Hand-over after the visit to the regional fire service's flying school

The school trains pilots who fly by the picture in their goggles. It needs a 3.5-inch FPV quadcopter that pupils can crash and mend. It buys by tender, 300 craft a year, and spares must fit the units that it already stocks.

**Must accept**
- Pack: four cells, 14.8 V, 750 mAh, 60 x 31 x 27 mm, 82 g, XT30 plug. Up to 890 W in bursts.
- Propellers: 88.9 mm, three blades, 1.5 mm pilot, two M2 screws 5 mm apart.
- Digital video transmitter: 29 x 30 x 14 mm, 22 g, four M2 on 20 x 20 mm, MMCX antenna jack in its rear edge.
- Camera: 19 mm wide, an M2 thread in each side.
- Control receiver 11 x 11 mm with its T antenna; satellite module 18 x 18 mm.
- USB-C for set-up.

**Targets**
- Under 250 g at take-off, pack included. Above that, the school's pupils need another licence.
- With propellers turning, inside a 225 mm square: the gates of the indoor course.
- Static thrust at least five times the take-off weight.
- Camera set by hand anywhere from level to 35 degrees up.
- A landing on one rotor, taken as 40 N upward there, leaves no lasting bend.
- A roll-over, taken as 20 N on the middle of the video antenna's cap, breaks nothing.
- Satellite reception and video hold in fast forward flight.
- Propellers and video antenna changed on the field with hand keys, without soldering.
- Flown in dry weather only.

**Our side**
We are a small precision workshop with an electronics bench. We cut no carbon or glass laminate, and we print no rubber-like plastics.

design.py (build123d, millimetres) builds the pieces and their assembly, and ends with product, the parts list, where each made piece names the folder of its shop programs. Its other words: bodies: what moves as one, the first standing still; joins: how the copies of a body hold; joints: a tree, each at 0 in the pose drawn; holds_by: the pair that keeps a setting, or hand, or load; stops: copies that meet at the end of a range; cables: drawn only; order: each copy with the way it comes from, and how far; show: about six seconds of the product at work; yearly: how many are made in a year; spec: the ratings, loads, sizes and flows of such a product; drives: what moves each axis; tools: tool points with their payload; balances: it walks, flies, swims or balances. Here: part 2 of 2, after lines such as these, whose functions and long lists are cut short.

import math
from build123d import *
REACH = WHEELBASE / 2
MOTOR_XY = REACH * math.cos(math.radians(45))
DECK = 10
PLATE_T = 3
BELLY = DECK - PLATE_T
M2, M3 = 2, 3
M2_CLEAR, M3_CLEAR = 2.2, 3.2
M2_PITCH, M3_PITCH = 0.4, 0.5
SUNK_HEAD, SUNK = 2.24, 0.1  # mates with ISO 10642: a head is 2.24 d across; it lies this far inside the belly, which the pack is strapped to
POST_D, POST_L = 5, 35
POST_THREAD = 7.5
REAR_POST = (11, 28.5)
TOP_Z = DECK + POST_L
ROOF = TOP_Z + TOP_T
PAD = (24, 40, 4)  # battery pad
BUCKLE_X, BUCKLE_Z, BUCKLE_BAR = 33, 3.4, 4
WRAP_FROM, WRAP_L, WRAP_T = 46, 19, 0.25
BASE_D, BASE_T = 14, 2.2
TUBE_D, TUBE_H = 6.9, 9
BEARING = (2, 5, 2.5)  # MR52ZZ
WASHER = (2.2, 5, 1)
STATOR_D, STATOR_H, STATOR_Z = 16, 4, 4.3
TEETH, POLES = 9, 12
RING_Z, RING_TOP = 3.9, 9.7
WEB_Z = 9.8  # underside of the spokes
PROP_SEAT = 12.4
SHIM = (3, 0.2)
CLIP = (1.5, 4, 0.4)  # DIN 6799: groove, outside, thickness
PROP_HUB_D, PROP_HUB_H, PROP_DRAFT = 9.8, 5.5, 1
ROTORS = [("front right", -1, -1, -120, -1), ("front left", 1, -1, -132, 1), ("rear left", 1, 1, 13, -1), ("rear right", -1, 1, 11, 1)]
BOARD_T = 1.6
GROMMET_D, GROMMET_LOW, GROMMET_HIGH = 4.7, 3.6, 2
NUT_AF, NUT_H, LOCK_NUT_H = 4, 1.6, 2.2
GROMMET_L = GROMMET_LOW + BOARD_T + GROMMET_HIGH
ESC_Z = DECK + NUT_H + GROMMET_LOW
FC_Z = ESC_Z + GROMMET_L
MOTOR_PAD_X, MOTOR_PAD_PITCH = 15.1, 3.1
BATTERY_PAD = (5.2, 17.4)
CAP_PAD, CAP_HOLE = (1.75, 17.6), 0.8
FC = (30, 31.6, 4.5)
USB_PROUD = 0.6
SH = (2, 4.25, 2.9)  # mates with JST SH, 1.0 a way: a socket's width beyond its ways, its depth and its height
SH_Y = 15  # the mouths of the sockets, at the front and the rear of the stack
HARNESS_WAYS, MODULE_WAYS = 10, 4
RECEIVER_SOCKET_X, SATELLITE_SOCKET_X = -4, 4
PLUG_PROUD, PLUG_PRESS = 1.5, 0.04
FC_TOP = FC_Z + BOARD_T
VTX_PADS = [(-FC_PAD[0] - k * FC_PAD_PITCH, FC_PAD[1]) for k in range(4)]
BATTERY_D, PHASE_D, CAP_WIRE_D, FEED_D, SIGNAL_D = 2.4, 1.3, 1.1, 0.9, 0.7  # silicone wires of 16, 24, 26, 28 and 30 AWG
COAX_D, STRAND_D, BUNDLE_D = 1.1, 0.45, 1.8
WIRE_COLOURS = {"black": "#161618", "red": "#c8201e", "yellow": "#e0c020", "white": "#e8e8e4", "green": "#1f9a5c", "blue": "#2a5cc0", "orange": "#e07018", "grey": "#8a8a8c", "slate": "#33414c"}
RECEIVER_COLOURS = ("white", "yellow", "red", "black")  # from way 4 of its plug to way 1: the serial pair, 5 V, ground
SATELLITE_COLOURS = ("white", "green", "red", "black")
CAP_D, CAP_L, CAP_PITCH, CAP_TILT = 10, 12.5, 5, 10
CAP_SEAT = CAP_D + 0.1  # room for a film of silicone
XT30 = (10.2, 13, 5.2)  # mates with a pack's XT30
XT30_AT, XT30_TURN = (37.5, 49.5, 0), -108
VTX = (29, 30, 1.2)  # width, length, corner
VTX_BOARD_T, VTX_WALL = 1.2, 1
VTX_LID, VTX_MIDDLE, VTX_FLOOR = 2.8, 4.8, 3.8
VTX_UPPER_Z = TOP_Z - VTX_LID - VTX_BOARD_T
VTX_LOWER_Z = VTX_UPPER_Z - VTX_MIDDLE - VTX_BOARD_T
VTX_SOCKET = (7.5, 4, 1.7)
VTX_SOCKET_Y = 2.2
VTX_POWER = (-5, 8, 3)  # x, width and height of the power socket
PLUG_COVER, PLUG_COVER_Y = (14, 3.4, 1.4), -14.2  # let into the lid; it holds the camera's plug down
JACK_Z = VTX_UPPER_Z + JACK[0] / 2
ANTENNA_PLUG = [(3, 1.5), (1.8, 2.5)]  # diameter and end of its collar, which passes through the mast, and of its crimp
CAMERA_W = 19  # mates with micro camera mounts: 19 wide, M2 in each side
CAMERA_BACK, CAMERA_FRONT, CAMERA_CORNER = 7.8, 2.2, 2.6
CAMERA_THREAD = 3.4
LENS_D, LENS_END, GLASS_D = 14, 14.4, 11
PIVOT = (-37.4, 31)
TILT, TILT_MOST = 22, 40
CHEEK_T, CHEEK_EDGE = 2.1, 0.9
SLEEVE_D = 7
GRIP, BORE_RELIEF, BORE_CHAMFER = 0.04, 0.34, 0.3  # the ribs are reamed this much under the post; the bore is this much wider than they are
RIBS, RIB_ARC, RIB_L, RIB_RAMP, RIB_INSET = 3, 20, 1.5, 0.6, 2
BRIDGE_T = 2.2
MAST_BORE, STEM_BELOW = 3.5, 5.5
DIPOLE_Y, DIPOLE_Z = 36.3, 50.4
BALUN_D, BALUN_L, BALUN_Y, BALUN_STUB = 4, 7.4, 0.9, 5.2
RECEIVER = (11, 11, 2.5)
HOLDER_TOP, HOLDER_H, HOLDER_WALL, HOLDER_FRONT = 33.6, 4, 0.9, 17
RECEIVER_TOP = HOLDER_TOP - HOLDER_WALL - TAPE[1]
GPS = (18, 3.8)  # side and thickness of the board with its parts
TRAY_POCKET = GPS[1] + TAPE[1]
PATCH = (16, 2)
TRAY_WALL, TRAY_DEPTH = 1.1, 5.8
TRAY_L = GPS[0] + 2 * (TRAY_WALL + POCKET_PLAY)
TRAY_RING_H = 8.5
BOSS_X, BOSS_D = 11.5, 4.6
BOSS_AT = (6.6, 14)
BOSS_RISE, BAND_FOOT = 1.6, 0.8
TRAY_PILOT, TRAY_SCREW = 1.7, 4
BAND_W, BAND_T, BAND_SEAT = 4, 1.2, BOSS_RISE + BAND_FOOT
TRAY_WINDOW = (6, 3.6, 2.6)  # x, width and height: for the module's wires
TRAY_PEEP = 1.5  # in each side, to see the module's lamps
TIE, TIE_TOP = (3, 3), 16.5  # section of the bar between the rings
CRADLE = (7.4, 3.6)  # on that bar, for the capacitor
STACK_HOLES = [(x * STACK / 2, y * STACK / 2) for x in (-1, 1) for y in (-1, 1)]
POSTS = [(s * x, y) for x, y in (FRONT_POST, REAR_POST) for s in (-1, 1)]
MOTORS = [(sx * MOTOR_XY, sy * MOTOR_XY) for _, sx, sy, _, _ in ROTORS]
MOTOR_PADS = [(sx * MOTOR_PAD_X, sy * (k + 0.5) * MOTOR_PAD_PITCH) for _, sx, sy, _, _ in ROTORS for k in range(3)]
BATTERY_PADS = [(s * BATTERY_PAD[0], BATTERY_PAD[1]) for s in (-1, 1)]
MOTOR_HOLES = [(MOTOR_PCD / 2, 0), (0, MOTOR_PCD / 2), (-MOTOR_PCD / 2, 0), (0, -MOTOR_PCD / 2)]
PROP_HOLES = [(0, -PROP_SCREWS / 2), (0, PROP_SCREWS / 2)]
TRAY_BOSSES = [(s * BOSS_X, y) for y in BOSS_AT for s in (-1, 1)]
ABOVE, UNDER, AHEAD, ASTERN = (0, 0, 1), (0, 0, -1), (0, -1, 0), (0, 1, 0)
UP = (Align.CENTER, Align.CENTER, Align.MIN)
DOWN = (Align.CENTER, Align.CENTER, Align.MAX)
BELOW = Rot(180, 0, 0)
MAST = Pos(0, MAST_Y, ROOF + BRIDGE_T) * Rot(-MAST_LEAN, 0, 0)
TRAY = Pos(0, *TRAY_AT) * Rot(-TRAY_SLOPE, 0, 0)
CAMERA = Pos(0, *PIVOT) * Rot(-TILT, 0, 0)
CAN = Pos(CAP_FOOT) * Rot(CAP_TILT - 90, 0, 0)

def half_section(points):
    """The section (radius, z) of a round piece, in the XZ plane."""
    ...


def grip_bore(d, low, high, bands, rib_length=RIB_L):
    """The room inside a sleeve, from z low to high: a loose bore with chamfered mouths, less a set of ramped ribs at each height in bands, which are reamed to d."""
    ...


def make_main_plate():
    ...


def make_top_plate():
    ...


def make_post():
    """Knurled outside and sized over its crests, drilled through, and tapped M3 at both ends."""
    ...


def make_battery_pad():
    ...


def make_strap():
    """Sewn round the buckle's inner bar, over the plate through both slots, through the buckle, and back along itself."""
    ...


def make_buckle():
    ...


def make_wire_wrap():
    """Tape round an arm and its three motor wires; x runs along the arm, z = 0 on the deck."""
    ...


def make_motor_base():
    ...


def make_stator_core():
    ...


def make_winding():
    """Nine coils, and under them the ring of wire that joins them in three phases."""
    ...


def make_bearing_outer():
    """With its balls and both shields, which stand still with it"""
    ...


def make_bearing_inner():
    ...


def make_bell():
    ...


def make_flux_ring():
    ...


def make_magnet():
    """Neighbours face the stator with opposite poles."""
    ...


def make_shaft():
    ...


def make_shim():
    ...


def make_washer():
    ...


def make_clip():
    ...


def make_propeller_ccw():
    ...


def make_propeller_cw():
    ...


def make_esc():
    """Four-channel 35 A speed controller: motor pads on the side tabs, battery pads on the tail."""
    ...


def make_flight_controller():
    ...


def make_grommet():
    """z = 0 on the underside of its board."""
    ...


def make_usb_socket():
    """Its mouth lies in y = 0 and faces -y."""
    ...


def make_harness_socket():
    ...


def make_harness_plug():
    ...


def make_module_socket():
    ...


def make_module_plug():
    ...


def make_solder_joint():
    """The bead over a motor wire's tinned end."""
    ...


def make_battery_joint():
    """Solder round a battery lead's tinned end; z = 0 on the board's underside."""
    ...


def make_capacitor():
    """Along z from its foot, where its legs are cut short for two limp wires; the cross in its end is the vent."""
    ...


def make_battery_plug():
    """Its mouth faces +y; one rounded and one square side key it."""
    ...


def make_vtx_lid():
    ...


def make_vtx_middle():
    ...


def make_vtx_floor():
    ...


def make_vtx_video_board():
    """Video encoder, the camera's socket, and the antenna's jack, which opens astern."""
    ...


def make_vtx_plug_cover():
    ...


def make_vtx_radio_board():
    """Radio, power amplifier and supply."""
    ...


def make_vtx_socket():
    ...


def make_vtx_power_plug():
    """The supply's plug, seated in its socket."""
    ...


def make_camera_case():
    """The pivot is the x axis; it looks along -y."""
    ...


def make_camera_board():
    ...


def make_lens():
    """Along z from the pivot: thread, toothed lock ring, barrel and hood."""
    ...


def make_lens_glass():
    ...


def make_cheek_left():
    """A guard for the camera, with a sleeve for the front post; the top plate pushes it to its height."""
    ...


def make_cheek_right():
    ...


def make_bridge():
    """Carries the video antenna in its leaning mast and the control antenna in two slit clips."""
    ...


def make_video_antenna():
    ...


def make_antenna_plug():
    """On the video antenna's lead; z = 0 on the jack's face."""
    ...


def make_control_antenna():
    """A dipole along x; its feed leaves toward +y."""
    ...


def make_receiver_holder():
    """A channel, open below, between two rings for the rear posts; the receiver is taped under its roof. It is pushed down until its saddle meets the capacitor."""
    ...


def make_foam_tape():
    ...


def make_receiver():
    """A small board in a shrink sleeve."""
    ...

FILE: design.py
def make_tray():
    """Holds the satellite module, sloping back so that it lies level in forward flight, and cradles the capacitor."""
    room = TRAY_L - 2 * TRAY_WALL
    with BuildPart() as tray:
        with BuildSketch(Plane(TRAY)):
            with Locations((0, TRAY_L / 2)):
                RectangleRounded(TRAY_L, TRAY_L, 1)
            with Locations(*[(0, y) for y in BOSS_AT]):
                SlotCenterToCenter(2 * BOSS_X, BOSS_D)
        extrude(amount=-TRAY_DEPTH)
        with Locations(*[TRAY * Pos(x, y) for x, y in TRAY_BOSSES]):
            Cylinder(BOSS_D / 2, BOSS_RISE, align=UP)
        with BuildSketch(Plane.XY.offset(DECK)):
            with Locations(*POSTS[2:]):
                Circle(SLEEVE_D / 2)
        extrude(amount=TRAY_RING_H)
        for x in (room / 2, -room / 2 - 2.6):  # webs from the rings to the tray
            with BuildSketch(Plane.YZ.offset(x)):
                Polygon((REAR_POST[1], DECK), (REAR_POST[1] + 6, DECK), (REAR_POST[1] + 8, DECK + 3), (REAR_POST[1] + 6, DECK + TRAY_RING_H), (REAR_POST[1], DECK + TRAY_RING_H), align=None)
            extrude(amount=2.6)
        with Locations((0, REAR_POST[1], TIE_TOP)):
            Box(2 * REAR_POST[0], *TIE, align=DOWN)
            Box(CRADLE[0], TIE[0], CRADLE[1], align=UP)
        with Locations(CAN):
            Cylinder(CAP_SEAT / 2, CAP_L, align=UP, mode=Mode.SUBTRACT)
        with Locations(TRAY * Pos(0, TRAY_L / 2)):
            Box(room, room, 2 * TRAY_POCKET, mode=Mode.SUBTRACT)
        with Locations(TRAY * Pos(TRAY_WINDOW[0], 0, -TRAY_POCKET)):
            Box(TRAY_WINDOW[1], 3 * TRAY_WALL, TRAY_WINDOW[2], align=UP, mode=Mode.SUBTRACT)
        with Locations(TRAY * Pos(0, sum(BOSS_AT) / 2, -TRAY_POCKET / 2) * Rot(0, 90, 0)):
            Hole(TRAY_PEEP / 2)
        with Locations(*[TRAY * Pos(x, y, BOSS_RISE) for x, y in TRAY_BOSSES]):
            Hole(TRAY_PILOT / 2, TRAY_SCREW)
        with Locations(*POSTS[2:]):
            add(grip_bore(POST_D - GRIP, DECK, DECK + TRAY_RING_H, [DECK + TRAY_RING_H - RIB_INSET]), mode=Mode.SUBTRACT)
    return tray.part


def make_tray_band():
    """Arches over the satellite module and bears on the edges of its patch; z = 0 on the tray's rim."""
    end, foot = BOSS_X + BOSS_D / 2, BOSS_X - BOSS_D / 2
    with BuildPart() as band:
        with BuildSketch(Plane.XZ):
            with BuildLine():
                under = ThreePointArc((-foot, BOSS_RISE), (PATCH[0] / 2, PATCH[1]), (foot, BOSS_RISE))
                ThreePointArc((-foot - 0.3, BAND_SEAT), under @ 0.5 + (0, BAND_T), (foot + 0.3, BAND_SEAT))
                for side in (-1, 1):
                    Polyline((side * foot, BOSS_RISE), (side * end, BOSS_RISE), (side * end, BAND_SEAT), (side * (foot + 0.3), BAND_SEAT))
            make_face()
        extrude(amount=BAND_W / 2, both=True)
        fillet(band.edges().filter_by(Axis.Z).filter_by(lambda e: abs(e.center().X) > end - 0.1), 1.8)
        with Locations((-BOSS_X, 0, BAND_SEAT), (BOSS_X, 0, BAND_SEAT)):
            Hole(M2_CLEAR / 2)
    return band.part


def make_satellite_board():
    with BuildPart() as board:
        Box(GPS[0], GPS[0], 1.4, align=DOWN)
        Box(GPS[0] - 3, GPS[0] - 3, GPS[1], align=DOWN)  # shield can
    return board.part


def make_satellite_patch():
    with BuildPart() as patch:
        with BuildSketch():
            RectangleRounded(PATCH[0], PATCH[0], 1)
        extrude(amount=PATCH[1])
    return patch.part


# ================================================================ screws and nuts
def screw(d, length, head_d, head_h, edge, key=0.0):
    """key: across the flats of its socket; without one it has a cross recess."""
    with BuildPart() as part:
        Cylinder(head_d / 2, head_h, align=UP)
        fillet(part.edges().group_by(Axis.Z)[-1], edge)
        Cylinder(d / 2, length, align=DOWN)
        chamfer(part.edges().group_by(Axis.Z)[0], 0.12 * d)
        with BuildSketch(Plane.XY.offset(head_h)):
            if key:
                RegularPolygon(key / 2, 6, major_radius=False)
            else:
                Rectangle(0.55 * head_d, 0.5)
                Rectangle(0.5, 0.55 * head_d)
        extrude(amount=-0.6 * head_h, mode=Mode.SUBTRACT)
    return part.part


def make_top_screw():
    """Its head is knurled."""
    with BuildPart() as part:
        add(screw(M3, 8, 5.5, 3, 0.4, 2.5))
        with PolarLocations(5.5 / 2, 30):
            Box(0.2, 0.2, 2.2, rotation=(0, 0, 45), align=UP, mode=Mode.SUBTRACT)
    return part.part


def sunk_screw(d, length, key):
    """z = 0 on the top of its head."""
    head, tip = SUNK_HEAD * d / 2, 0.1 * d
    with BuildPart() as part:
        revolve(half_section([(0, 0), (head, 0), (d / 2, d / 2 - head), (d / 2, tip - length), (d / 2 - tip, -length), (0, -length)]))
        with BuildSketch():
            RegularPolygon(key / 2, 6, major_radius=False)
        extrude(amount=-0.4 * d, mode=Mode.SUBTRACT)
    return part.part


def cap_screw_m2(length):
    return screw(M2, length, 3.8, 2, 0.4, 1.5)


def make_nut(height=NUT_H):
    with BuildPart() as nut:
        with BuildSketch():
            RegularPolygon(NUT_AF / 2, 6, major_radius=False)
        extrude(amount=NUT_H)
        Cylinder(NUT_AF / 2 - 0.1, height, align=UP)
        Hole(M2 / 2)
    return nut.part


# ================================================================ where the copies stand
STATORS = [Pos(x, y, DECK) for x, y in MOTORS]
BELLS = [place * Rot(0, 0, rotor[3]) for place, rotor in zip(STATORS, ROTORS)]
ARMS = [Pos(0, 0, DECK) * Rot(0, 0, math.degrees(math.atan2(y, x))) for x, y in MOTORS]
BEARING_Z = (0, TUBE_H - BEARING[2])
PAN_HOLES, CAP_HOLES = STACK_HOLES[::3], STACK_HOLES[1:3]
MODULE_PORTS = [Pos(x, SH_Y, FC_TOP) * Rot(0, 0, 180) for x in (RECEIVER_SOCKET_X, SATELLITE_SOCKET_X)]
PLUG_PLACE = Pos(XT30_AT) * Rot(0, 0, XT30_TURN)

if __name__ == "__main__":
    post, wrap, grommet, nut, lock_nut, band = make_post(), make_wire_wrap(), make_grommet(), make_nut(), make_nut(LOCK_NUT_H), make_tray_band()
    base, core, winding, outer, inner = make_motor_base(), make_stator_core(), make_winding(), make_bearing_outer(), make_bearing_inner()
    bell, ring, magnet, shaft, shim, clip = make_bell(), make_flux_ring(), make_magnet(), make_shaft(), make_shim(), make_clip()
    prop_cw, prop_ccw, washer = make_propeller_cw(), make_propeller_ccw(), make_washer()
    solder, heavy_solder, tape = make_solder_joint(), make_battery_joint(), make_foam_tape()
    socket, plug, vtx_socket = make_harness_socket(), make_harness_plug(), make_vtx_socket()
    module_socket, module_plug = make_module_socket(), make_module_plug()
    top_screw, belly_screw, stack_screw = make_top_screw(), sunk_screw(M3, 8, 2), sunk_screw(M2, 22, 1.3)
    m2x5, m2x6, m2x8 = (cap_screw_m2(length) for length in (5, 6, 8))
    pan_screw, tray_screw = screw(M2, 4, 4, 1.6, 1), screw(M2, TRAY_SCREW, 3.8, 0.6, 0.3)
    assembly = Compound(children=[
        Pos(0, 0, BELLY) * make_main_plate(),  # Main plate-1
        Pos(0, 0, TOP_Z) * make_top_plate(),  # Top plate-1
        *[Pos(x, y, DECK) * post for x, y in POSTS],  # Post
        *[Pos(x, y, BELLY + SUNK) * BELOW * belly_screw for x, y in POSTS],  # Belly screw
        *[Pos(x, y, ROOF + BRIDGE_T * (y > 0)) * top_screw for x, y in POSTS],  # Top screw
        Pos(0, 0, BELLY - PAD[2]) * make_battery_pad(),  # Battery pad-1
        Pos(0, 0, 0) * make_strap(),  # Strap-1
        Pos(BUCKLE_X, 0, BUCKLE_Z) * make_buckle(),  # Buckle-1
        *[arm * Pos(WRAP_FROM, 0, 0) * wrap for arm in ARMS],  # Wire wrap
        *[place * base for place in STATORS],  # Motor base
        *[place * Pos(0, 0, STATOR_Z) * core for place in STATORS],  # Stator core
        *[place * Pos(0, 0, STATOR_Z) * winding for place in STATORS],  # Stator winding
        *[place * Pos(0, 0, z) * outer for place in STATORS for z in BEARING_Z],  # Bearing outer ring
        *[place * Pos(0, 0, z) * inner for place in BELLS for z in BEARING_Z],  # Bearing inner ring
        *[place * Pos(x, y, -PLATE_T) * BELOW * washer for place in STATORS for x, y in MOTOR_HOLES],  # Motor washer
        *[place * Pos(x, y, -PLATE_T - WASHER[2]) * BELOW * m2x6 for place in STATORS for x, y in MOTOR_HOLES],  # Motor screw
        *[place * bell for place in BELLS],  # Bell
        *[place * Pos(0, 0, RING_Z) * ring for place in BELLS],  # Flux ring
        *[place * Pos(0, 0, STATOR_Z) * Rot(0, 0, k * 360 / POLES) * magnet for place in BELLS for k in range(POLES)],  # Magnet
        *[place * shaft for place in BELLS],  # Shaft
        *[place * Pos(0, 0, -SHIM[1]) * shim for place in BELLS],  # Shim
        *[place * Pos(0, 0, -SHIM[1] - CLIP[2]) * clip for place in BELLS],  # Shaft clip
        *[place * Pos(0, 0, PROP_SEAT) * prop_cw for place in BELLS[::2]],  # Propeller CW
        *[place * Pos(0, 0, PROP_SEAT) * prop_ccw for place in BELLS[1::2]],  # Propeller CCW
        *[place * Pos(x, y, PROP_SEAT + PROP_HUB_H) * m2x8 for place in BELLS for x, y in PROP_HOLES],  # Propeller screw
        *[Pos(x, y, BELLY + SUNK) * BELOW * stack_screw for x, y in STACK_HOLES],  # Stack screw
        *[Pos(x, y, DECK) * nut for x, y in STACK_HOLES],  # Stack nut
        *[Pos(x, y, z) * grommet for z in (ESC_Z, FC_Z) for x, y in STACK_HOLES],  # Grommet
        *[Pos(x, y, FC_Z + BOARD_T + GROMMET_HIGH) * lock_nut for x, y in STACK_HOLES],  # Lock nut
        Pos(0, 0, ESC_Z) * make_esc(),  # ESC-1
        *[Pos(x, y, ESC_Z + BOARD_T) * solder for x, y in MOTOR_PADS],  # Solder joint
        *[Pos(x, y, ESC_Z) * heavy_solder for x, y in BATTERY_PADS],  # Battery joint
        Pos(0, 0, FC_Z) * make_flight_controller(),  # Flight controller-1
        Pos(-FC[0] / 2 - USB_PROUD, 0, FC_Z + BOARD_T) * Rot(0, 0, -90) * make_usb_socket(),  # USB socket-1
        *[Pos(0, -SH_Y, z + BOARD_T) * socket for z in (ESC_Z, FC_Z)],  # Harness socket
        *[Pos(0, -SH_Y, z + BOARD_T) * plug for z in (ESC_Z, FC_Z)],  # Harness plug
        *[place * module_socket for place in MODULE_PORTS],  # Module socket
        *[place * module_plug for place in MODULE_PORTS],  # Module plug
        CAN * make_capacitor(),  # Capacitor-1
        PLUG_PLACE * make_battery_plug(),  # Battery plug-1
        Pos(0, 0, TOP_Z - VTX_LID) * make_vtx_lid(),  # Transmitter lid-1
        Pos(0, 0, VTX_UPPER_Z) * make_vtx_video_board(),  # Transmitter video board-1
        Pos(0, 0, VTX_UPPER_Z - VTX_MIDDLE) * make_vtx_middle(),  # Transmitter middle shell-1
        Pos(0, 0, VTX_LOWER_Z) * make_vtx_radio_board(),  # Transmitter radio board-1
        Pos(0, 0, VTX_LOWER_Z - VTX_FLOOR) * make_vtx_floor(),  # Transmitter floor-1
        *[Pos(-VTX[0] / 2, VTX_SOCKET_Y, z) * Rot(0, 0, -90) * vtx_socket for z in (VTX_UPPER_Z + VTX_BOARD_T, VTX_LOWER_Z - VTX_SOCKET[2])],  # Transmitter socket
        Pos(VTX_POWER[0], -VTX[1] / 2 - 1.5, VTX_LOWER_Z + VTX_BOARD_T) * make_vtx_power_plug(),  # Transmitter power plug-1
        Pos(0, PLUG_COVER_Y, TOP_Z) * make_vtx_plug_cover(),  # Transmitter plug cover-1
        *[Pos(x, y, ROOF) * pan_screw for x, y in PAN_HOLES],  # Transmitter pan screw
        *[Pos(x, y, ROOF) * nut for x, y in CAP_HOLES],  # Transmitter nut
        *[Pos(x, y, ROOF + NUT_H) * m2x6 for x, y in CAP_HOLES],  # Transmitter cap screw
        Pos(0, 0, 0) * make_cheek_left(),  # Cheek left-1
        Pos(0, 0, 0) * make_cheek_right(),  # Cheek right-1
        CAMERA * make_camera_case(),  # Camera case-1
        CAMERA * make_camera_board(),  # Camera board-1
        CAMERA * Rot(90, 0, 0) * make_lens(),  # Lens-1
        CAMERA * Rot(90, 0, 0) * Pos(0, 0, LENS_END - 2) * make_lens_glass(),  # Lens glass-1
        *[CAMERA * Rot(0, side * 90, 0) * Pos(0, 0, CAMERA_W / 2 + CHEEK_T) * m2x5 for side in (1, -1)],  # Camera screw
        Pos(0, 0, 0) * make_bridge(),  # Antenna bridge-1
        MAST * make_video_antenna(),  # Video antenna-1
        Pos(0, VTX[1] / 2, JACK_Z) * Rot(-90, 0, 0) * make_antenna_plug(),  # Antenna plug-1
        Pos(0, DIPOLE_Y, DIPOLE_Z) * make_control_antenna(),  # Control antenna-1
        Pos(0, 0, 0) * make_receiver_holder(),  # Receiver holder-1
        Pos(0, HOLDER_FRONT, RECEIVER_TOP) * make_receiver(),  # Receiver-1
        *[place * tape for place in (Pos(0, HOLDER_FRONT + RECEIVER[1] / 2, RECEIVER_TOP), TRAY * Pos(0, TRAY_L / 2, -TRAY_POCKET))],  # Foam tape
        Pos(0, 0, 0) * make_tray(),  # Satellite tray-1
        TRAY * Pos(0, TRAY_L / 2) * make_satellite_board(),  # Satellite board-1
        TRAY * Pos(0, TRAY_L / 2) * make_satellite_patch(),  # Satellite patch-1
        *[TRAY * Pos(0, y) * band for y in BOSS_AT],  # Tray band
        *[TRAY * Pos(x, y, BAND_SEAT) * tray_screw for x, y in TRAY_BOSSES],  # Tray screw
    ])


# ================================================================ wiring
def lead(d, finish, *points, last="frame", ends=(None, None)):
    """A cable through points, each with the direction in which it passes; its last point lies on the body `last`. ends: its directions at the plugs."""
    spots = [Vector(p) for p in points]
    steps = [(b - a).normalized() for a, b in zip(spots, spots[1:])]
    ways = [(a + b).normalized() for a, b in zip(steps[:1] + steps, steps + steps[-1:])]
    ways[0], ways[-1] = (Vector(end) if end else way for end, way in zip(ends, (ways[0], ways[-1])))
    bodies = ["frame"] * (len(spots) - 1) + [last]
    return {"d": d, "finish": WIRE_COLOURS[finish] + " rubber", "through": [[body, [round(v, 2) for v in p], [round(v, 3) for v in w]] for body, p, w in zip(bodies, spots, ways)]}


def at(place, *point):
    return (place * Pos(*point)).position


def phase_wire(sx, sy, k):
    """From the winding, out through the base's scallop, along the arm and up to pad k of the speed controller."""
    lane, low = (1 - k) * PHASE_D, DECK + PHASE_D / 2 + 0.1
    on_arm = lambda s, side, z: (sx * (s + side) / math.sqrt(2), sy * (s - side) / math.sqrt(2), z)
    pad_y = (k + 0.5) * MOTOR_PAD_PITCH
    return lead(PHASE_D, "black", on_arm(REACH - 6, lane, DECK + 2.6), on_arm(REACH - 10, lane, low + 0.4), on_arm(WRAP_FROM + WRAP_L + 1, lane, low), on_arm(WRAP_FROM - 1, lane, low),
                on_arm(36, lane + 0.6, low), (sx * (20.8 - 0.9 * k), sy * (11.5 + 2.2 * k), DECK + 1.8 + 0.5 * k), (sx * (19 - 0.2 * k), sy * (pad_y + 3), ESC_Z + 0.4),
                (sx * (MOTOR_PAD_X + 1.4), sy * pad_y, ESC_Z + BOARD_T + PHASE_D / 2))


def battery_wire(side, finish):
    x = side * BATTERY_PAD[0]
    return lead(BATTERY_D, finish, (x, BATTERY_PAD[1], ESC_Z - 1.2), (0.9 * x, 22, 12.5), (0.8 + 0.7 * x, 28, 9.4), (5.5 + 0.45 * x, 37 - 0.2 * x, 5.5), (15.5 + 0.2 * x, 48 - 0.3 * x, 3),
                at(PLUG_PLACE, side * 2.3, -9, XT30[2] / 2), at(PLUG_PLACE, side * 2.5, 0, XT30[2] / 2))


def capacitor_wire(side, finish):
    leg, top = at(CAN, side * CAP_PITCH / 2, 0, -0.3), ESC_Z + BOARD_T
    return lead(CAP_WIRE_D, finish, leg, (side * (CAP_PAD[0] + 0.4), CAP_PAD[1] + 0.9, leg.Z - 1.6), (side * CAP_PAD[0], CAP_PAD[1], top + 1.8), (side * CAP_PAD[0], CAP_PAD[1], top),
                ends=(-Plane(CAN).z_dir, UNDER))


def harness_wire(k, finish):
    x, y, rise = k - (HARNESS_WAYS - 1) / 2, -SH_Y - PLUG_PROUD, GROMMET_L / 2
    z = ESC_Z + BOARD_T + SH[2] / 2 + rise
    return lead(SIGNAL_D, finish, *[(x, y - rise * math.sin(n * math.pi / 6), z - rise * math.cos(n * math.pi / 6)) for n in range(7)], ends=(AHEAD, ASTERN))


def transmitter_wire(k):
    """Of the pigtail on the flight controller: the pack's voltage, ground and the serial pair."""
    (x, y), end, z, bend = VTX_PADS[k], VTX_POWER[0] + 2.25 - 1.5 * k, VTX_LOWER_Z + VTX_BOARD_T + VTX_POWER[2] / 2, 4
    rise = [(end, -VTX[1] / 2 - 2.7 - bend * math.cos(n * math.pi / 4), z - bend + bend * math.sin(n * math.pi / 4)) for n in range(3)]
    return lead(FEED_D if k < 2 else SIGNAL_D, ("red", "black", "yellow", "white")[k], (x, y, FC_TOP), (x + 1, y - 1.4, FC_TOP + 3.2), (end - 1, y - 5.8, FC_TOP + 6), *rise, ends=(ABOVE, ASTERN))


def module_way(port, k):
    """Where wire k leaves a module's plug, counted from its last way."""
    return at(port, (MODULE_WAYS - 1) / 2 - k, -PLUG_PROUD, SH[2] / 2)


def receiver_wire(k):
    """Turns out to the right, and comes back in a slack loop to the receiver's underside."""
    start, turn, bend, under = module_way(MODULE_PORTS[0], k), 2.4 + k, 2.4, RECEIVER_TOP - RECEIVER[2] - SIGNAL_D / 2
    x, y, z = start.X - turn, start.Y + turn, start.Z + bend - 0.9
    loop = [(x - 3.5 - bend * math.sin(n * math.pi / 4), y, z - bend * math.cos(n * math.pi / 4)) for n in range(5)]
    return lead(SIGNAL_D, RECEIVER_COLOURS[k], start, (x + turn * math.cos(math.pi / 4), start.Y + turn * math.sin(math.pi / 4), start.Z), (x, y, start.Z - 0.2), *loop,
                (x + 1.4, y, under - 0.8), (x + 4.6, y, under), ends=(ASTERN, None))


def satellite_wire(k):
    """Swings out round the capacitor, and drops to the tray's window."""
    start, lane = module_way(MODULE_PORTS[1], k), TRAY_WINDOW[0] - 1.2 + 0.75 * k
    return lead(SIGNAL_D, SATELLITE_COLOURS[k], start, (start.X + 1.3, start.Y + 3 - 0.3 * k, start.Z - 0.2), (lane + 2.2, 22 - 0.5 * k, 23.4), (lane + 1.6, 23.8 - 0.3 * k, 20),
                (lane, 27, 18.2), at(TRAY, lane, -1.5, -3.2), at(TRAY, lane, TRAY_L / 2 - GPS[0] / 2 + 1.5, -3.2), ends=(ASTERN, None))


def camera_bundle(x=0.0, y=0.0):
    """The sleeved part of the camera's cable, or a strand that far from its middle; its belly is the slack for the camera's tilt."""
    bend, centre = 5.6 + y, Vector(x, -25.8, 32.2)
    return [centre + (0, bend, 4.6), *[centre + (0, bend * math.cos(a), -bend * math.sin(a)) for a in map(math.radians, range(0, 113, 16))], at(CAMERA, x, CAMERA_BACK, -y)]


def camera_wire(k):
    """One of the fine coaxial wires, which fan out from the sleeve to the transmitter's socket."""
    z = VTX_UPPER_Z + VTX_BOARD_T + 0.7
    return lead(STRAND_D, "slate", (1.1 * k, -VTX[1] / 2, z), (k, -17.4, z - 0.6), (0.65 * k, -19.4, z - 2.8), *camera_bundle(0.14 * k, 0.2 * (-1) ** k), last="camera", ends=(AHEAD, None))

# Rail       Source                       Volts  Amps      Feeds
# pack       XT30 plug, 16 AWG leads      14.8   60 peak   ESC, through its shunt; the capacitor, by two short wires
# harness    the ESC, behind the shunt    14.8   1.4       flight controller, on two ways of 1 A for the supply and three for ground; the others carry four throttle signals and the current reading
# video      flight controller's pigtail  14.8   1.1       video transmitter with its serial pair, and from it the camera (coaxial bundle)
# phases     ESC, four bridges of 35 A    14.8   15 peak   each motor by three wires along its arm; sensorless, braked by the bridge
# 9 V        flight controller's buck     9      0.5       spare
# 5 V        flight controller's buck     5      0.5       receiver and satellite module, each by a four-way plug with its serial pair
# 3.3 V      a regulator on each board    3.3    0.2       processor, inertial sensor, barometer, log memory, set-up link; the ESC's controllers
# There is no switch and no fuse: the radio disarms the drives, and the plug isolates the pack. The battery leads are soldered through plated holes, which outlast the pull that parts the plug.
# All the pack's current passes the shunt. The flight controller counts it; the ESC's controllers read it too, hold it to 60 A, and cut a motor whose zero crossings stop.
CABLES = [
    *[phase_wire(sx, sy, k) for _, sx, sy, _, _ in ROTORS for k in range(3)],
    battery_wire(1, "red"), battery_wire(-1, "black"), capacitor_wire(1, "red"), capacitor_wire(-1, "black"),
    *[harness_wire(k, finish) for k, finish in enumerate(("black", "red", "red", "green", "blue", "orange", "yellow", "white", "black", "black"))],
    *[wire(k) for wire in (transmitter_wire, receiver_wire, satellite_wire) for k in range(4)],
    *[camera_wire(k) for k in range(-4, 5)], lead(BUNDLE_D, "grey", *camera_bundle(), last="camera"),
    lead(COAX_D, "black", (0, VTX[1] / 2 + ANTENNA_PLUG[1][1], JACK_Z), (0, 20, JACK_Z - 0.3), (0, 23.2, JACK_Z + 0.1), at(MAST, 0, 0, -STEM_BELOW), ends=(ASTERN, Plane(MAST).z_dir)),
    lead(COAX_D, "black", (0, HOLDER_FRONT + RECEIVER[1], RECEIVER_TOP - 1), (0, 34, 31.4), (0, 43.5, 32.8), (0, 48.6, 40.5), (0, 46, 48), (0, DIPOLE_Y + BALUN_STUB, DIPOLE_Z)),
]


# ================================================================ the product
def copies(piece, first, last=None):
    return [f"{piece}-{n}" for n in range(first, (last or first) + 1)]


def magnets(n):
    return copies("Magnet", POLES * (n - 1) + 1, POLES * n)


def put(names, way=None, travel=None, **more):
    step = {"put": names if isinstance(names, list) else [names], **more}
    return {**step, "from": list(way), "travel": travel} if way else step


def male(d, pitch, length):
    return [{"male": True, "d": d, "pitch": pitch, "from": [0, 0, 0], "to": [0, 0, -length]}]


def female(start, end, d=M2, pitch=M2_PITCH):
    return {"male": False, "d": d, "pitch": pitch, "from": list(start), "to": list(end)}


NUMBERS = range(1, len(ROTORS) + 1)
PROPELLERS = ["Propeller CW-1", "Propeller CCW-1", "Propeller CW-2", "Propeller CCW-2"]
MAST_WAY, TRAY_WAY = (tuple(Plane(place).z_dir) for place in (MAST, TRAY))
SOLDER = [*copies("Solder joint", 1, len(MOTOR_PADS)), *copies("Battery joint", 1, 2)]
FC_SOCKETS = ["Harness socket-2", "USB socket-1", *copies("Module socket", 1, 2)]
CAMERA_PARTS = ["Camera case-1", "Camera board-1", "Lens-1", "Lens glass-1"]
VTX_PARTS = ["Transmitter lid-1", "Transmitter video board-1", "Transmitter middle shell-1", "Transmitter radio board-1", "Transmitter floor-1", *copies("Transmitter socket", 1, 2), "Transmitter power plug-1",
             "Transmitter plug cover-1"]


def rotor_parts(n):
    return [f"Bell-{n}", f"Flux ring-{n}", f"Shaft-{n}", f"Shim-{n}", f"Shaft clip-{n}", *magnets(n), *copies("Bearing inner ring", 2 * n - 1, 2 * n)]


def motor_parts(n):
    return [f"Motor base-{n}", f"Stator core-{n}", f"Stator winding-{n}", *copies("Bearing outer ring", 2 * n - 1, 2 * n), *rotor_parts(n)]


def motor_joins(n):
    return [[f"Stator core-{n}", f"Motor base-{n}", "glue"], [f"Flux ring-{n}", f"Bell-{n}", "glue"], [f"Shaft-{n}", f"Bell-{n}", "press"], [f"Shaft clip-{n}", f"Shaft-{n}", "snap"],
            *[[name, f"Flux ring-{n}", "glue"] for name in magnets(n)],
            *[[name, f"Motor base-{n}", "press"] for name in copies("Bearing outer ring", 2 * n - 1, 2 * n)],  # a light press with retaining compound
            [f"Wire wrap-{n}", "Main plate-1", "glue"]]


PLATE = {"material": "aluminium 7075-T6", "finish": "black anodised"}
PRINT = {"material": "PA12", "finish": "#1fa6dc plastic"}  # sintered and dyed: the toughest that the shop prints
SMOKE = {"material": "PC", "finish": "#626266 translucent plastic", "grams": 1.7}
BLACK_STEEL = {"finish": "blackened steel"}
TITANIUM = {"material": "titanium", "finish": "#8d8a86 paint"}  # Ti-6Al-4V, left bare: the colour is the metal's own grey
MOTOR = "brushless outrunner motor 1604, 3800 KV, 16.8 V 15 A, balanced"
TRANSMITTER = "digital video transmitter 5.8 GHz 1 W, 7 to 25 V, 20 x 20"
RED_SHELL = {"bought": TRANSMITTER, "material": "aluminium 6061-T6", "finish": "#b3172f paint"}
CAMERA_UNIT = "digital FPV micro camera 19 mm, 3.3 V 0.5 W"
SATELLITE = "satellite positioning module 18 x 18, 5 V"
STRAP = "hook-and-loop battery strap 15 x 200 with buckle"

product = {
    "name": "3.5-inch FPV quadcopter",
    "yearly": 300,
    "pieces": {
        "Main plate": {"folder": "main_plate", **PLATE},
        "Top plate": {"folder": "top_plate", **PLATE},
        "Post": {"folder": "post", "material": "aluminium 6061-T6", "finish": "black anodised",
                 "threads": [female((0, 0, z), (0, 0, abs(z - POST_THREAD)), M3, M3_PITCH) for z in (0, POST_L)]},
        "Battery pad": {"folder": "battery_pad", "material": "foam", "finish": "black rubber"},
        "ESC": {"folder": "esc", "material": "FR4", "finish": "black"},
        "Flight controller": {"folder": "flight_controller", "material": "FR4", "finish": "black"},
        "Cheek left": {"folder": "cheek_left", **PRINT},
        "Cheek right": {"folder": "cheek_right", **PRINT},
        "Antenna bridge": {"folder": "antenna_bridge", **PRINT},
        "Receiver holder": {"folder": "receiver_holder", **PRINT},
        "Satellite tray": {"folder": "satellite_tray", **PRINT},
        "Tray band": {"folder": "tray_band", **PRINT},
        "Motor base": {"bought": MOTOR, "material": "aluminium 7075-T6", "finish": "black anodised", "grams": 0.9, "threads": [female((x, y, 0), (x, y, BASE_T)) for x, y in MOTOR_HOLES]},
        "Stator core": {"bought": MOTOR, "material": "electrical steel", "finish": "#4a5a50 paint", "grams": 2.7},
        "Stator winding": {"bought": MOTOR, "material": "copper", "finish": "copper", "grams": 1.8},
        "Bell": {"bought": MOTOR, "material": "aluminium 7075-T6", "finish": "aluminium", "grams": 0.9, "threads": [female((x, y, PROP_SEAT), (x, y, WEB_Z)) for x, y in PROP_HOLES]},
        "Flux ring": {"bought": MOTOR, "material": "free-cutting steel 11SMnPb30", "finish": "nickel", "grams": 2.2},
        "Magnet": {"bought": MOTOR, "material": "neodymium", "finish": "nickel", "grams": 0.12},
        "Shaft": {"bought": MOTOR, "material": "stainless steel 420", "finish": "steel", "grams": 0.4},
        "Bearing outer ring": {"bought": MOTOR, "material": "bearing steel 100Cr6", "finish": "steel", "grams": 0.12},
        "Bearing inner ring": {"bought": MOTOR, "material": "bearing steel 100Cr6", "finish": "steel", "grams": 0.07},
        "Shim": {"bought": MOTOR, "material": "brass", "finish": "brass"},
        "Shaft clip": {"bought": MOTOR, "material": "spring steel", "grams": 0.03, **BLACK_STEEL},
        "Propeller CW": {"bought": "propeller 3.5 x 2.5 x 3, T-mount, clockwise, balanced", **SMOKE},
        "Propeller CCW": {"bought": "propeller 3.5 x 2.5 x 3, T-mount, anticlockwise, balanced", **SMOKE},
        "Belly screw": {"bought": "ISO10642 M3x8 titanium with nylon patch", "grams": 0.33, **TITANIUM},
        "Top screw": {"bought": "ISO4762 M3x8 titanium with nylon patch", "grams": 0.51, **TITANIUM},
        "Motor screw": {"bought": "ISO4762 M2x6 titanium with nylon patch", "grams": 0.17, **TITANIUM},
        "Motor washer": {"bought": "washer M2, 5 x 1", "material": "aluminium", "finish": "black anodised", "grams": 0.04},
        "Propeller screw": {"bought": "ISO4762 M2x8 titanium with nylon patch", "grams": 0.2, **TITANIUM},
        "Stack screw": {"bought": "ISO10642 M2x22 with nylon patch", **BLACK_STEEL},
        "Stack nut": {"bought": "ISO4032 M2", **BLACK_STEEL},
        "Lock nut": {"bought": "ISO10511 M2", **BLACK_STEEL},
        "Transmitter pan screw": {"bought": "ISO7045 M2x4 with nylon patch", **BLACK_STEEL},
        "Transmitter cap screw": {"bought": "ISO4762 M2x6 titanium with nylon patch", "grams": 0.17, **TITANIUM},
        "Transmitter nut": {"bought": "ISO4032 M2", **BLACK_STEEL},
        "Camera screw": {"bought": "ISO4762 M2x5 titanium with nylon patch", "grams": 0.16, **TITANIUM},
        "Tray screw": {"bought": "wafer-head screw for plastics M2 x 4", "material": "steel", "finish": "nickel", "grams": 0.12, "threads": male(M2, -M2_PITCH, TRAY_SCREW)},
        "Grommet": {"bought": "silicone damping grommet M2 for a 3.2 hole", "material": "silicone", "finish": "#e3c61c rubber", "grams": 0.1},
        "Solder joint": {"bought": "solder Sn96.5Ag3Cu0.5", "material": "tin", "finish": "chrome", "grams": 0.05},
        "Battery joint": {"bought": "solder Sn96.5Ag3Cu0.5, 0.15 g", "material": "tin", "finish": "chrome", "grams": 0.15},
        "USB socket": {"bought": "USB-C socket, 16 ways", "material": "stainless steel", "finish": "nickel", "grams": 0.5},
        "Harness socket": {"bought": "JST SH socket SM10B-SRSS-TB", "material": "PA6", "finish": "#e9e4d2 plastic", "grams": 0.18},
        "Harness plug": {"bought": "JST SH plug SHR-10V-S", "material": "PA6", "finish": "white plastic", "grams": 0.12},
        "Module socket": {"bought": "JST SH socket SM04B-SRSS-TB", "material": "PA6", "finish": "#e9e4d2 plastic", "grams": 0.09},
        "Module plug": {"bought": "JST SH plug SHR-04V-S", "material": "PA6", "finish": "white plastic", "grams": 0.05},
        "Capacitor": {"bought": "electrolytic capacitor 470 uF 35 V, low ESR", "material": "aluminium", "finish": "#17181a plastic", "grams": 1.8},
        "Battery plug": {"bought": "XT30 plug, 30 A, 60 A peak", "material": "PA6", "finish": "#e8b21e plastic", "grams": 1},
        "Transmitter lid": {**RED_SHELL, "grams": 3, "threads": [female((x, y, VTX_LID), (x, y, 0)) for x, y in STACK_HOLES]},
        "Transmitter middle shell": {**RED_SHELL, "grams": 4},
        "Transmitter floor": {**RED_SHELL, "grams": 5},
        "Transmitter video board": {"bought": TRANSMITTER, "material": "FR4", "finish": "#77705a plastic", "grams": 4.7},
        "Transmitter radio board": {"bought": TRANSMITTER, "material": "FR4", "finish": "#77705a plastic", "grams": 4.9},
        "Transmitter socket": {"bought": TRANSMITTER, "material": "PA6", "finish": "#e9e4d2 plastic", "grams": 0.1},
        "Transmitter power plug": {"bought": TRANSMITTER, "material": "PA6", "finish": "white plastic", "grams": 0.2},
        "Transmitter plug cover": {"bought": TRANSMITTER, "material": "ABS", "finish": "black plastic", "grams": 0.06},
        "Camera case": {"bought": CAMERA_UNIT, "material": "ABS", "finish": "#17181a plastic", "grams": 3,
                        "threads": [female((s * CAMERA_W / 2, 0, 0), (s * (CAMERA_W / 2 - CAMERA_THREAD), 0, 0)) for s in (-1, 1)]},
        "Camera board": {"bought": CAMERA_UNIT, "material": "FR4", "finish": "green plastic", "grams": 1.5},
        "Lens": {"bought": CAMERA_UNIT, "material": "aluminium", "finish": "black anodised", "grams": 4.5},
        "Lens glass": {"bought": CAMERA_UNIT, "material": "glass", "finish": "#0c0d18 plastic", "grams": 1},
        "Video antenna": {"bought": "5.8 GHz circular antenna on a coax stem", "material": "ABS", "finish": "#1b1c1f plastic", "grams": 3},
        "Antenna plug": {"bought": "MMCX coaxial plug, straight, crimped on the lead and sleeved", "material": "brass", "finish": "black plastic", "grams": 0.2},
        "Control antenna": {"bought": "2.4 GHz T antenna on a coax lead", "material": "TPE", "finish": "#17181a plastic", "grams": 0.8},
        "Receiver": {"bought": "2.4 GHz radio receiver 11 x 11, 5 V", "material": "FR4", "finish": "#17181a plastic", "grams": 0.6},
        "Satellite board": {"bought": SATELLITE, "material": "FR4", "finish": "#4a352c plastic", "grams": 2.4},
        "Satellite patch": {"bought": SATELLITE, "material": "ceramic", "finish": "#cfc6bb plastic", "grams": 2.4},
        "Strap": {"bought": STRAP, "material": "fabric", "finish": "black fabric", "grams": 2},
        "Buckle": {"bought": STRAP, "material": "acetal (POM)", "finish": "black plastic", "grams": 0.6},
        "Foam tape": {"bought": "double-sided foam tape 10 x 10 x 0.8", "material": "foam", "finish": "grey plastic", "grams": 0.05},
        "Wire wrap": {"bought": "cloth tape 19 mm", "material": "fabric", "finish": "black fabric", "grams": 0.1},
    },
    "bodies": {"frame": ["Main plate-1"], **{f"{ROTORS[n - 1][0]} rotor": [*rotor_parts(n), PROPELLERS[n - 1], *copies("Propeller screw", 2 * n - 1, 2 * n)] for n in NUMBERS},
               "camera": [*CAMERA_PARTS, *copies("Camera screw", 1, 2)]},
    "joins": [
        *[join for n in NUMBERS for join in motor_joins(n)],
        ["Battery pad-1", "Main plate-1", "glue"],
        *[[name, "ESC-1", "snap"] for name in copies("Grommet", 1, 4)], *[[name, "Flight controller-1", "snap"] for name in copies("Grommet", 5, 8)],
        ["Capacitor-1", "Satellite tray-1", "glue"],  # with neutral silicone; its wires are soldered into the ESC
        ["Harness socket-1", "ESC-1", "solder"], *[[name, "Flight controller-1", "solder"] for name in FC_SOCKETS],
        *[[name, "ESC-1", "solder"] for name in SOLDER],
        *[[f"{kind} plug-{n}", f"{kind} socket-{n}", "press"] for kind in ("Harness", "Module") for n in (1, 2)],  # held by the contacts' springs and two bumps
        ["Antenna plug-1", "Transmitter video board-1", "press"],  # held by its spring ring
        ["Cheek right-1", "Post-1", "press"], ["Cheek left-1", "Post-2", "press"],  # the mounts are pushed on by hand, and grip with their ribs
        *[[holder, name, "press"] for holder in ("Satellite tray-1", "Receiver holder-1") for name in copies("Post", 3, 4)],
        ["Foam tape-1", "Receiver holder-1", "glue"], ["Receiver-1", "Foam tape-1", "glue"], ["Foam tape-2", "Satellite tray-1", "glue"], ["Satellite board-1", "Foam tape-2", "glue"],
        ["Video antenna-1", "Antenna bridge-1", "press"], ["Control antenna-1", "Antenna bridge-1", "snap"],
    ],
    "joints": [
        *[{"name": name, "type": "hinge", "on": "frame", "moves": f"{name} rotor", "at": [sx * MOTOR_XY, sy * MOTOR_XY, DECK + TUBE_H / 2], "axis": [0, 0, hand]} for name, sx, sy, _, hand in ROTORS],
        {"name": "camera tilt", "type": "hinge", "on": "frame", "moves": "camera", "at": [0, *PIVOT], "axis": [-1, 0, 0], "range": [-TILT, TILT_MOST - TILT], "holds_by": ["Camera screw-1", "Cheek left-1"]},
    ],
    "stops": [{"joint": "camera tilt", "at": end, "between": ["Camera case-1", "Cheek left-1"]} for end in (-TILT, TILT_MOST - TILT)],
    # 3800 KV is 2.5 mN m an ampere: 8 A rated, 15 A peak. With its pack it hovers at 13,600 rpm on 2.5 A a motor. At full throttle the pack and its lead (0.045 ohm) sag to 12.1 V,
    # of which the winding (0.2 ohm) takes 3: 15 A, 35,000 rpm and 4 N standing, and 38,000 rpm in fast flight.
    "drives": [{"joint": ROTORS[n - 1][0], "by": [f"Stator core-{n}", f"Flux ring-{n}"], "rated": 0.02, "peak": 0.038, "speed": 38000 * 6, "brake": False} for n in NUMBERS],
    "tools": [{"on": "Battery pad-1", "at": [0, 0, BELLY - PAD[2]], "payload_kg": 0.082}],  # the 4S 750 mAh pack, 60 x 31 x 27, is strapped on for a flight
    "balances": True,
    "cables": CABLES,
    "order": [
        {"group": "esc", "steps": [put("ESC-1"), put("Harness socket-1", ABOVE, 6), put(copies("Grommet", 1, 4), UNDER, 10)]},
        {"group": "controller", "steps": [put("Flight controller-1"), put(FC_SOCKETS, ABOVE, 6), put(copies("Grommet", 5, 8), UNDER, 10)]},
        {"group": "tray", "steps": [put("Satellite tray-1"), put("Foam tape-2", TRAY_WAY, 10), put(["Satellite board-1", "Satellite patch-1"], TRAY_WAY, 12), put(copies("Tray band", 1, 2), TRAY_WAY, 8), put(copies("Tray screw", 1, 4), TRAY_WAY, 8)]},
        {"group": "receiver", "steps": [put("Receiver holder-1"), put("Foam tape-1", UNDER, 8), put("Receiver-1", UNDER, 8)]},
        *[{"group": f"spaced screw {n}", "steps": [put(f"Transmitter cap screw-{n}"), put(f"Transmitter nut-{n}", UNDER, 8)]} for n in (1, 2)],
        {"group": "roof", "steps": [put("Top plate-1"), put(VTX_PARTS, UNDER, 20), put([*copies("Transmitter pan screw", 1, 2), "@spaced screw 1", "@spaced screw 2"], ABOVE, 10)]},
        # The camera's sides hold the cheeks parallel and level with each other before they go on their posts
        {"group": "nose", "steps": [put(CAMERA_PARTS), put("Cheek left-1", (1, 0, 0), 8), put("Cheek right-1", (-1, 0, 0), 8), put("Camera screw-1", (1, 0, 0), 8), put("Camera screw-2", (-1, 0, 0), 8)]},
        # The antenna goes into its mast on the bench, plug first
        {"group": "mast", "steps": [put("Antenna bridge-1"), put("Video antenna-1", MAST_WAY, 24)]},
        put("Main plate-1"),
        put(copies("Stack screw", 1, 4), UNDER, 26), put(copies("Stack nut", 1, 4), ABOVE, 22),
        put("Battery pad-1", UNDER, 8), put("Buckle-1", (1, 0, 0), 10), put("Strap-1", in_place="threaded"),
        *[put(motor_parts(n), ABOVE, 20) for n in NUMBERS], put(copies("Motor washer", 1, 16), UNDER, 4), put(copies("Motor screw", 1, 16), UNDER, 8),
        put(copies("Post", 1, 4), ABOVE, 10), put(copies("Belly screw", 1, 4), UNDER, 10), put("@tray", ABOVE, 42),
        put("@esc", ABOVE, 40), put(SOLDER, ABOVE, 4), put("Battery plug-1", UNDER, 8), put("Capacitor-1", ABOVE, 12), put(copies("Wire wrap", 1, 4), in_place="wound"),
        put("@controller", ABOVE, 14), put(copies("Lock nut", 1, 4), ABOVE, 6), put(copies("Harness plug", 1, 2), AHEAD, 6),
        put("@receiver", ABOVE, 20), put(copies("Module plug", 1, 2), ASTERN, 3.5), put("@nose", ABOVE, 32), put("@roof", ABOVE, 20),
        # The bridge slides in over the top plate's ears, and the antenna's plug goes into its jack with the same move
        put(["@mast", "Antenna plug-1"], ASTERN, 12), put(copies("Top screw", 1, 4), ABOVE, 10), put("Control antenna-1", ASTERN, 8),
        put(PROPELLERS, ABOVE, 8), put(copies("Propeller screw", 1, 8), ABOVE, 10),
    ],
    "show": [
        {"move": {"camera tilt": -TILT}, "seconds": 0.6}, {"move": {"camera tilt": TILT_MOST - TILT}, "seconds": 0.8},
        {"move": {name: 360 for name, *_ in ROTORS}, "seconds": 1},
        {"move": {name: 1440 for name, *_ in ROTORS}, "seconds": 1.4, "steady": True},
        {"move": {name: 2520 + 360 * sy for name, _, sy, _, _ in ROTORS}, "seconds": 1.2, "steady": True},
        {"move": {name: 3600 + 360 * sy + 360 * hand for name, _, sy, _, hand in ROTORS}, "seconds": 1.2, "steady": True},
    ],
    "spec": {"grams": 158, "volts": 14.8, "watts": 890},  # 240 g ready to fly, less the 82 g pack: an estimate from the parts
}
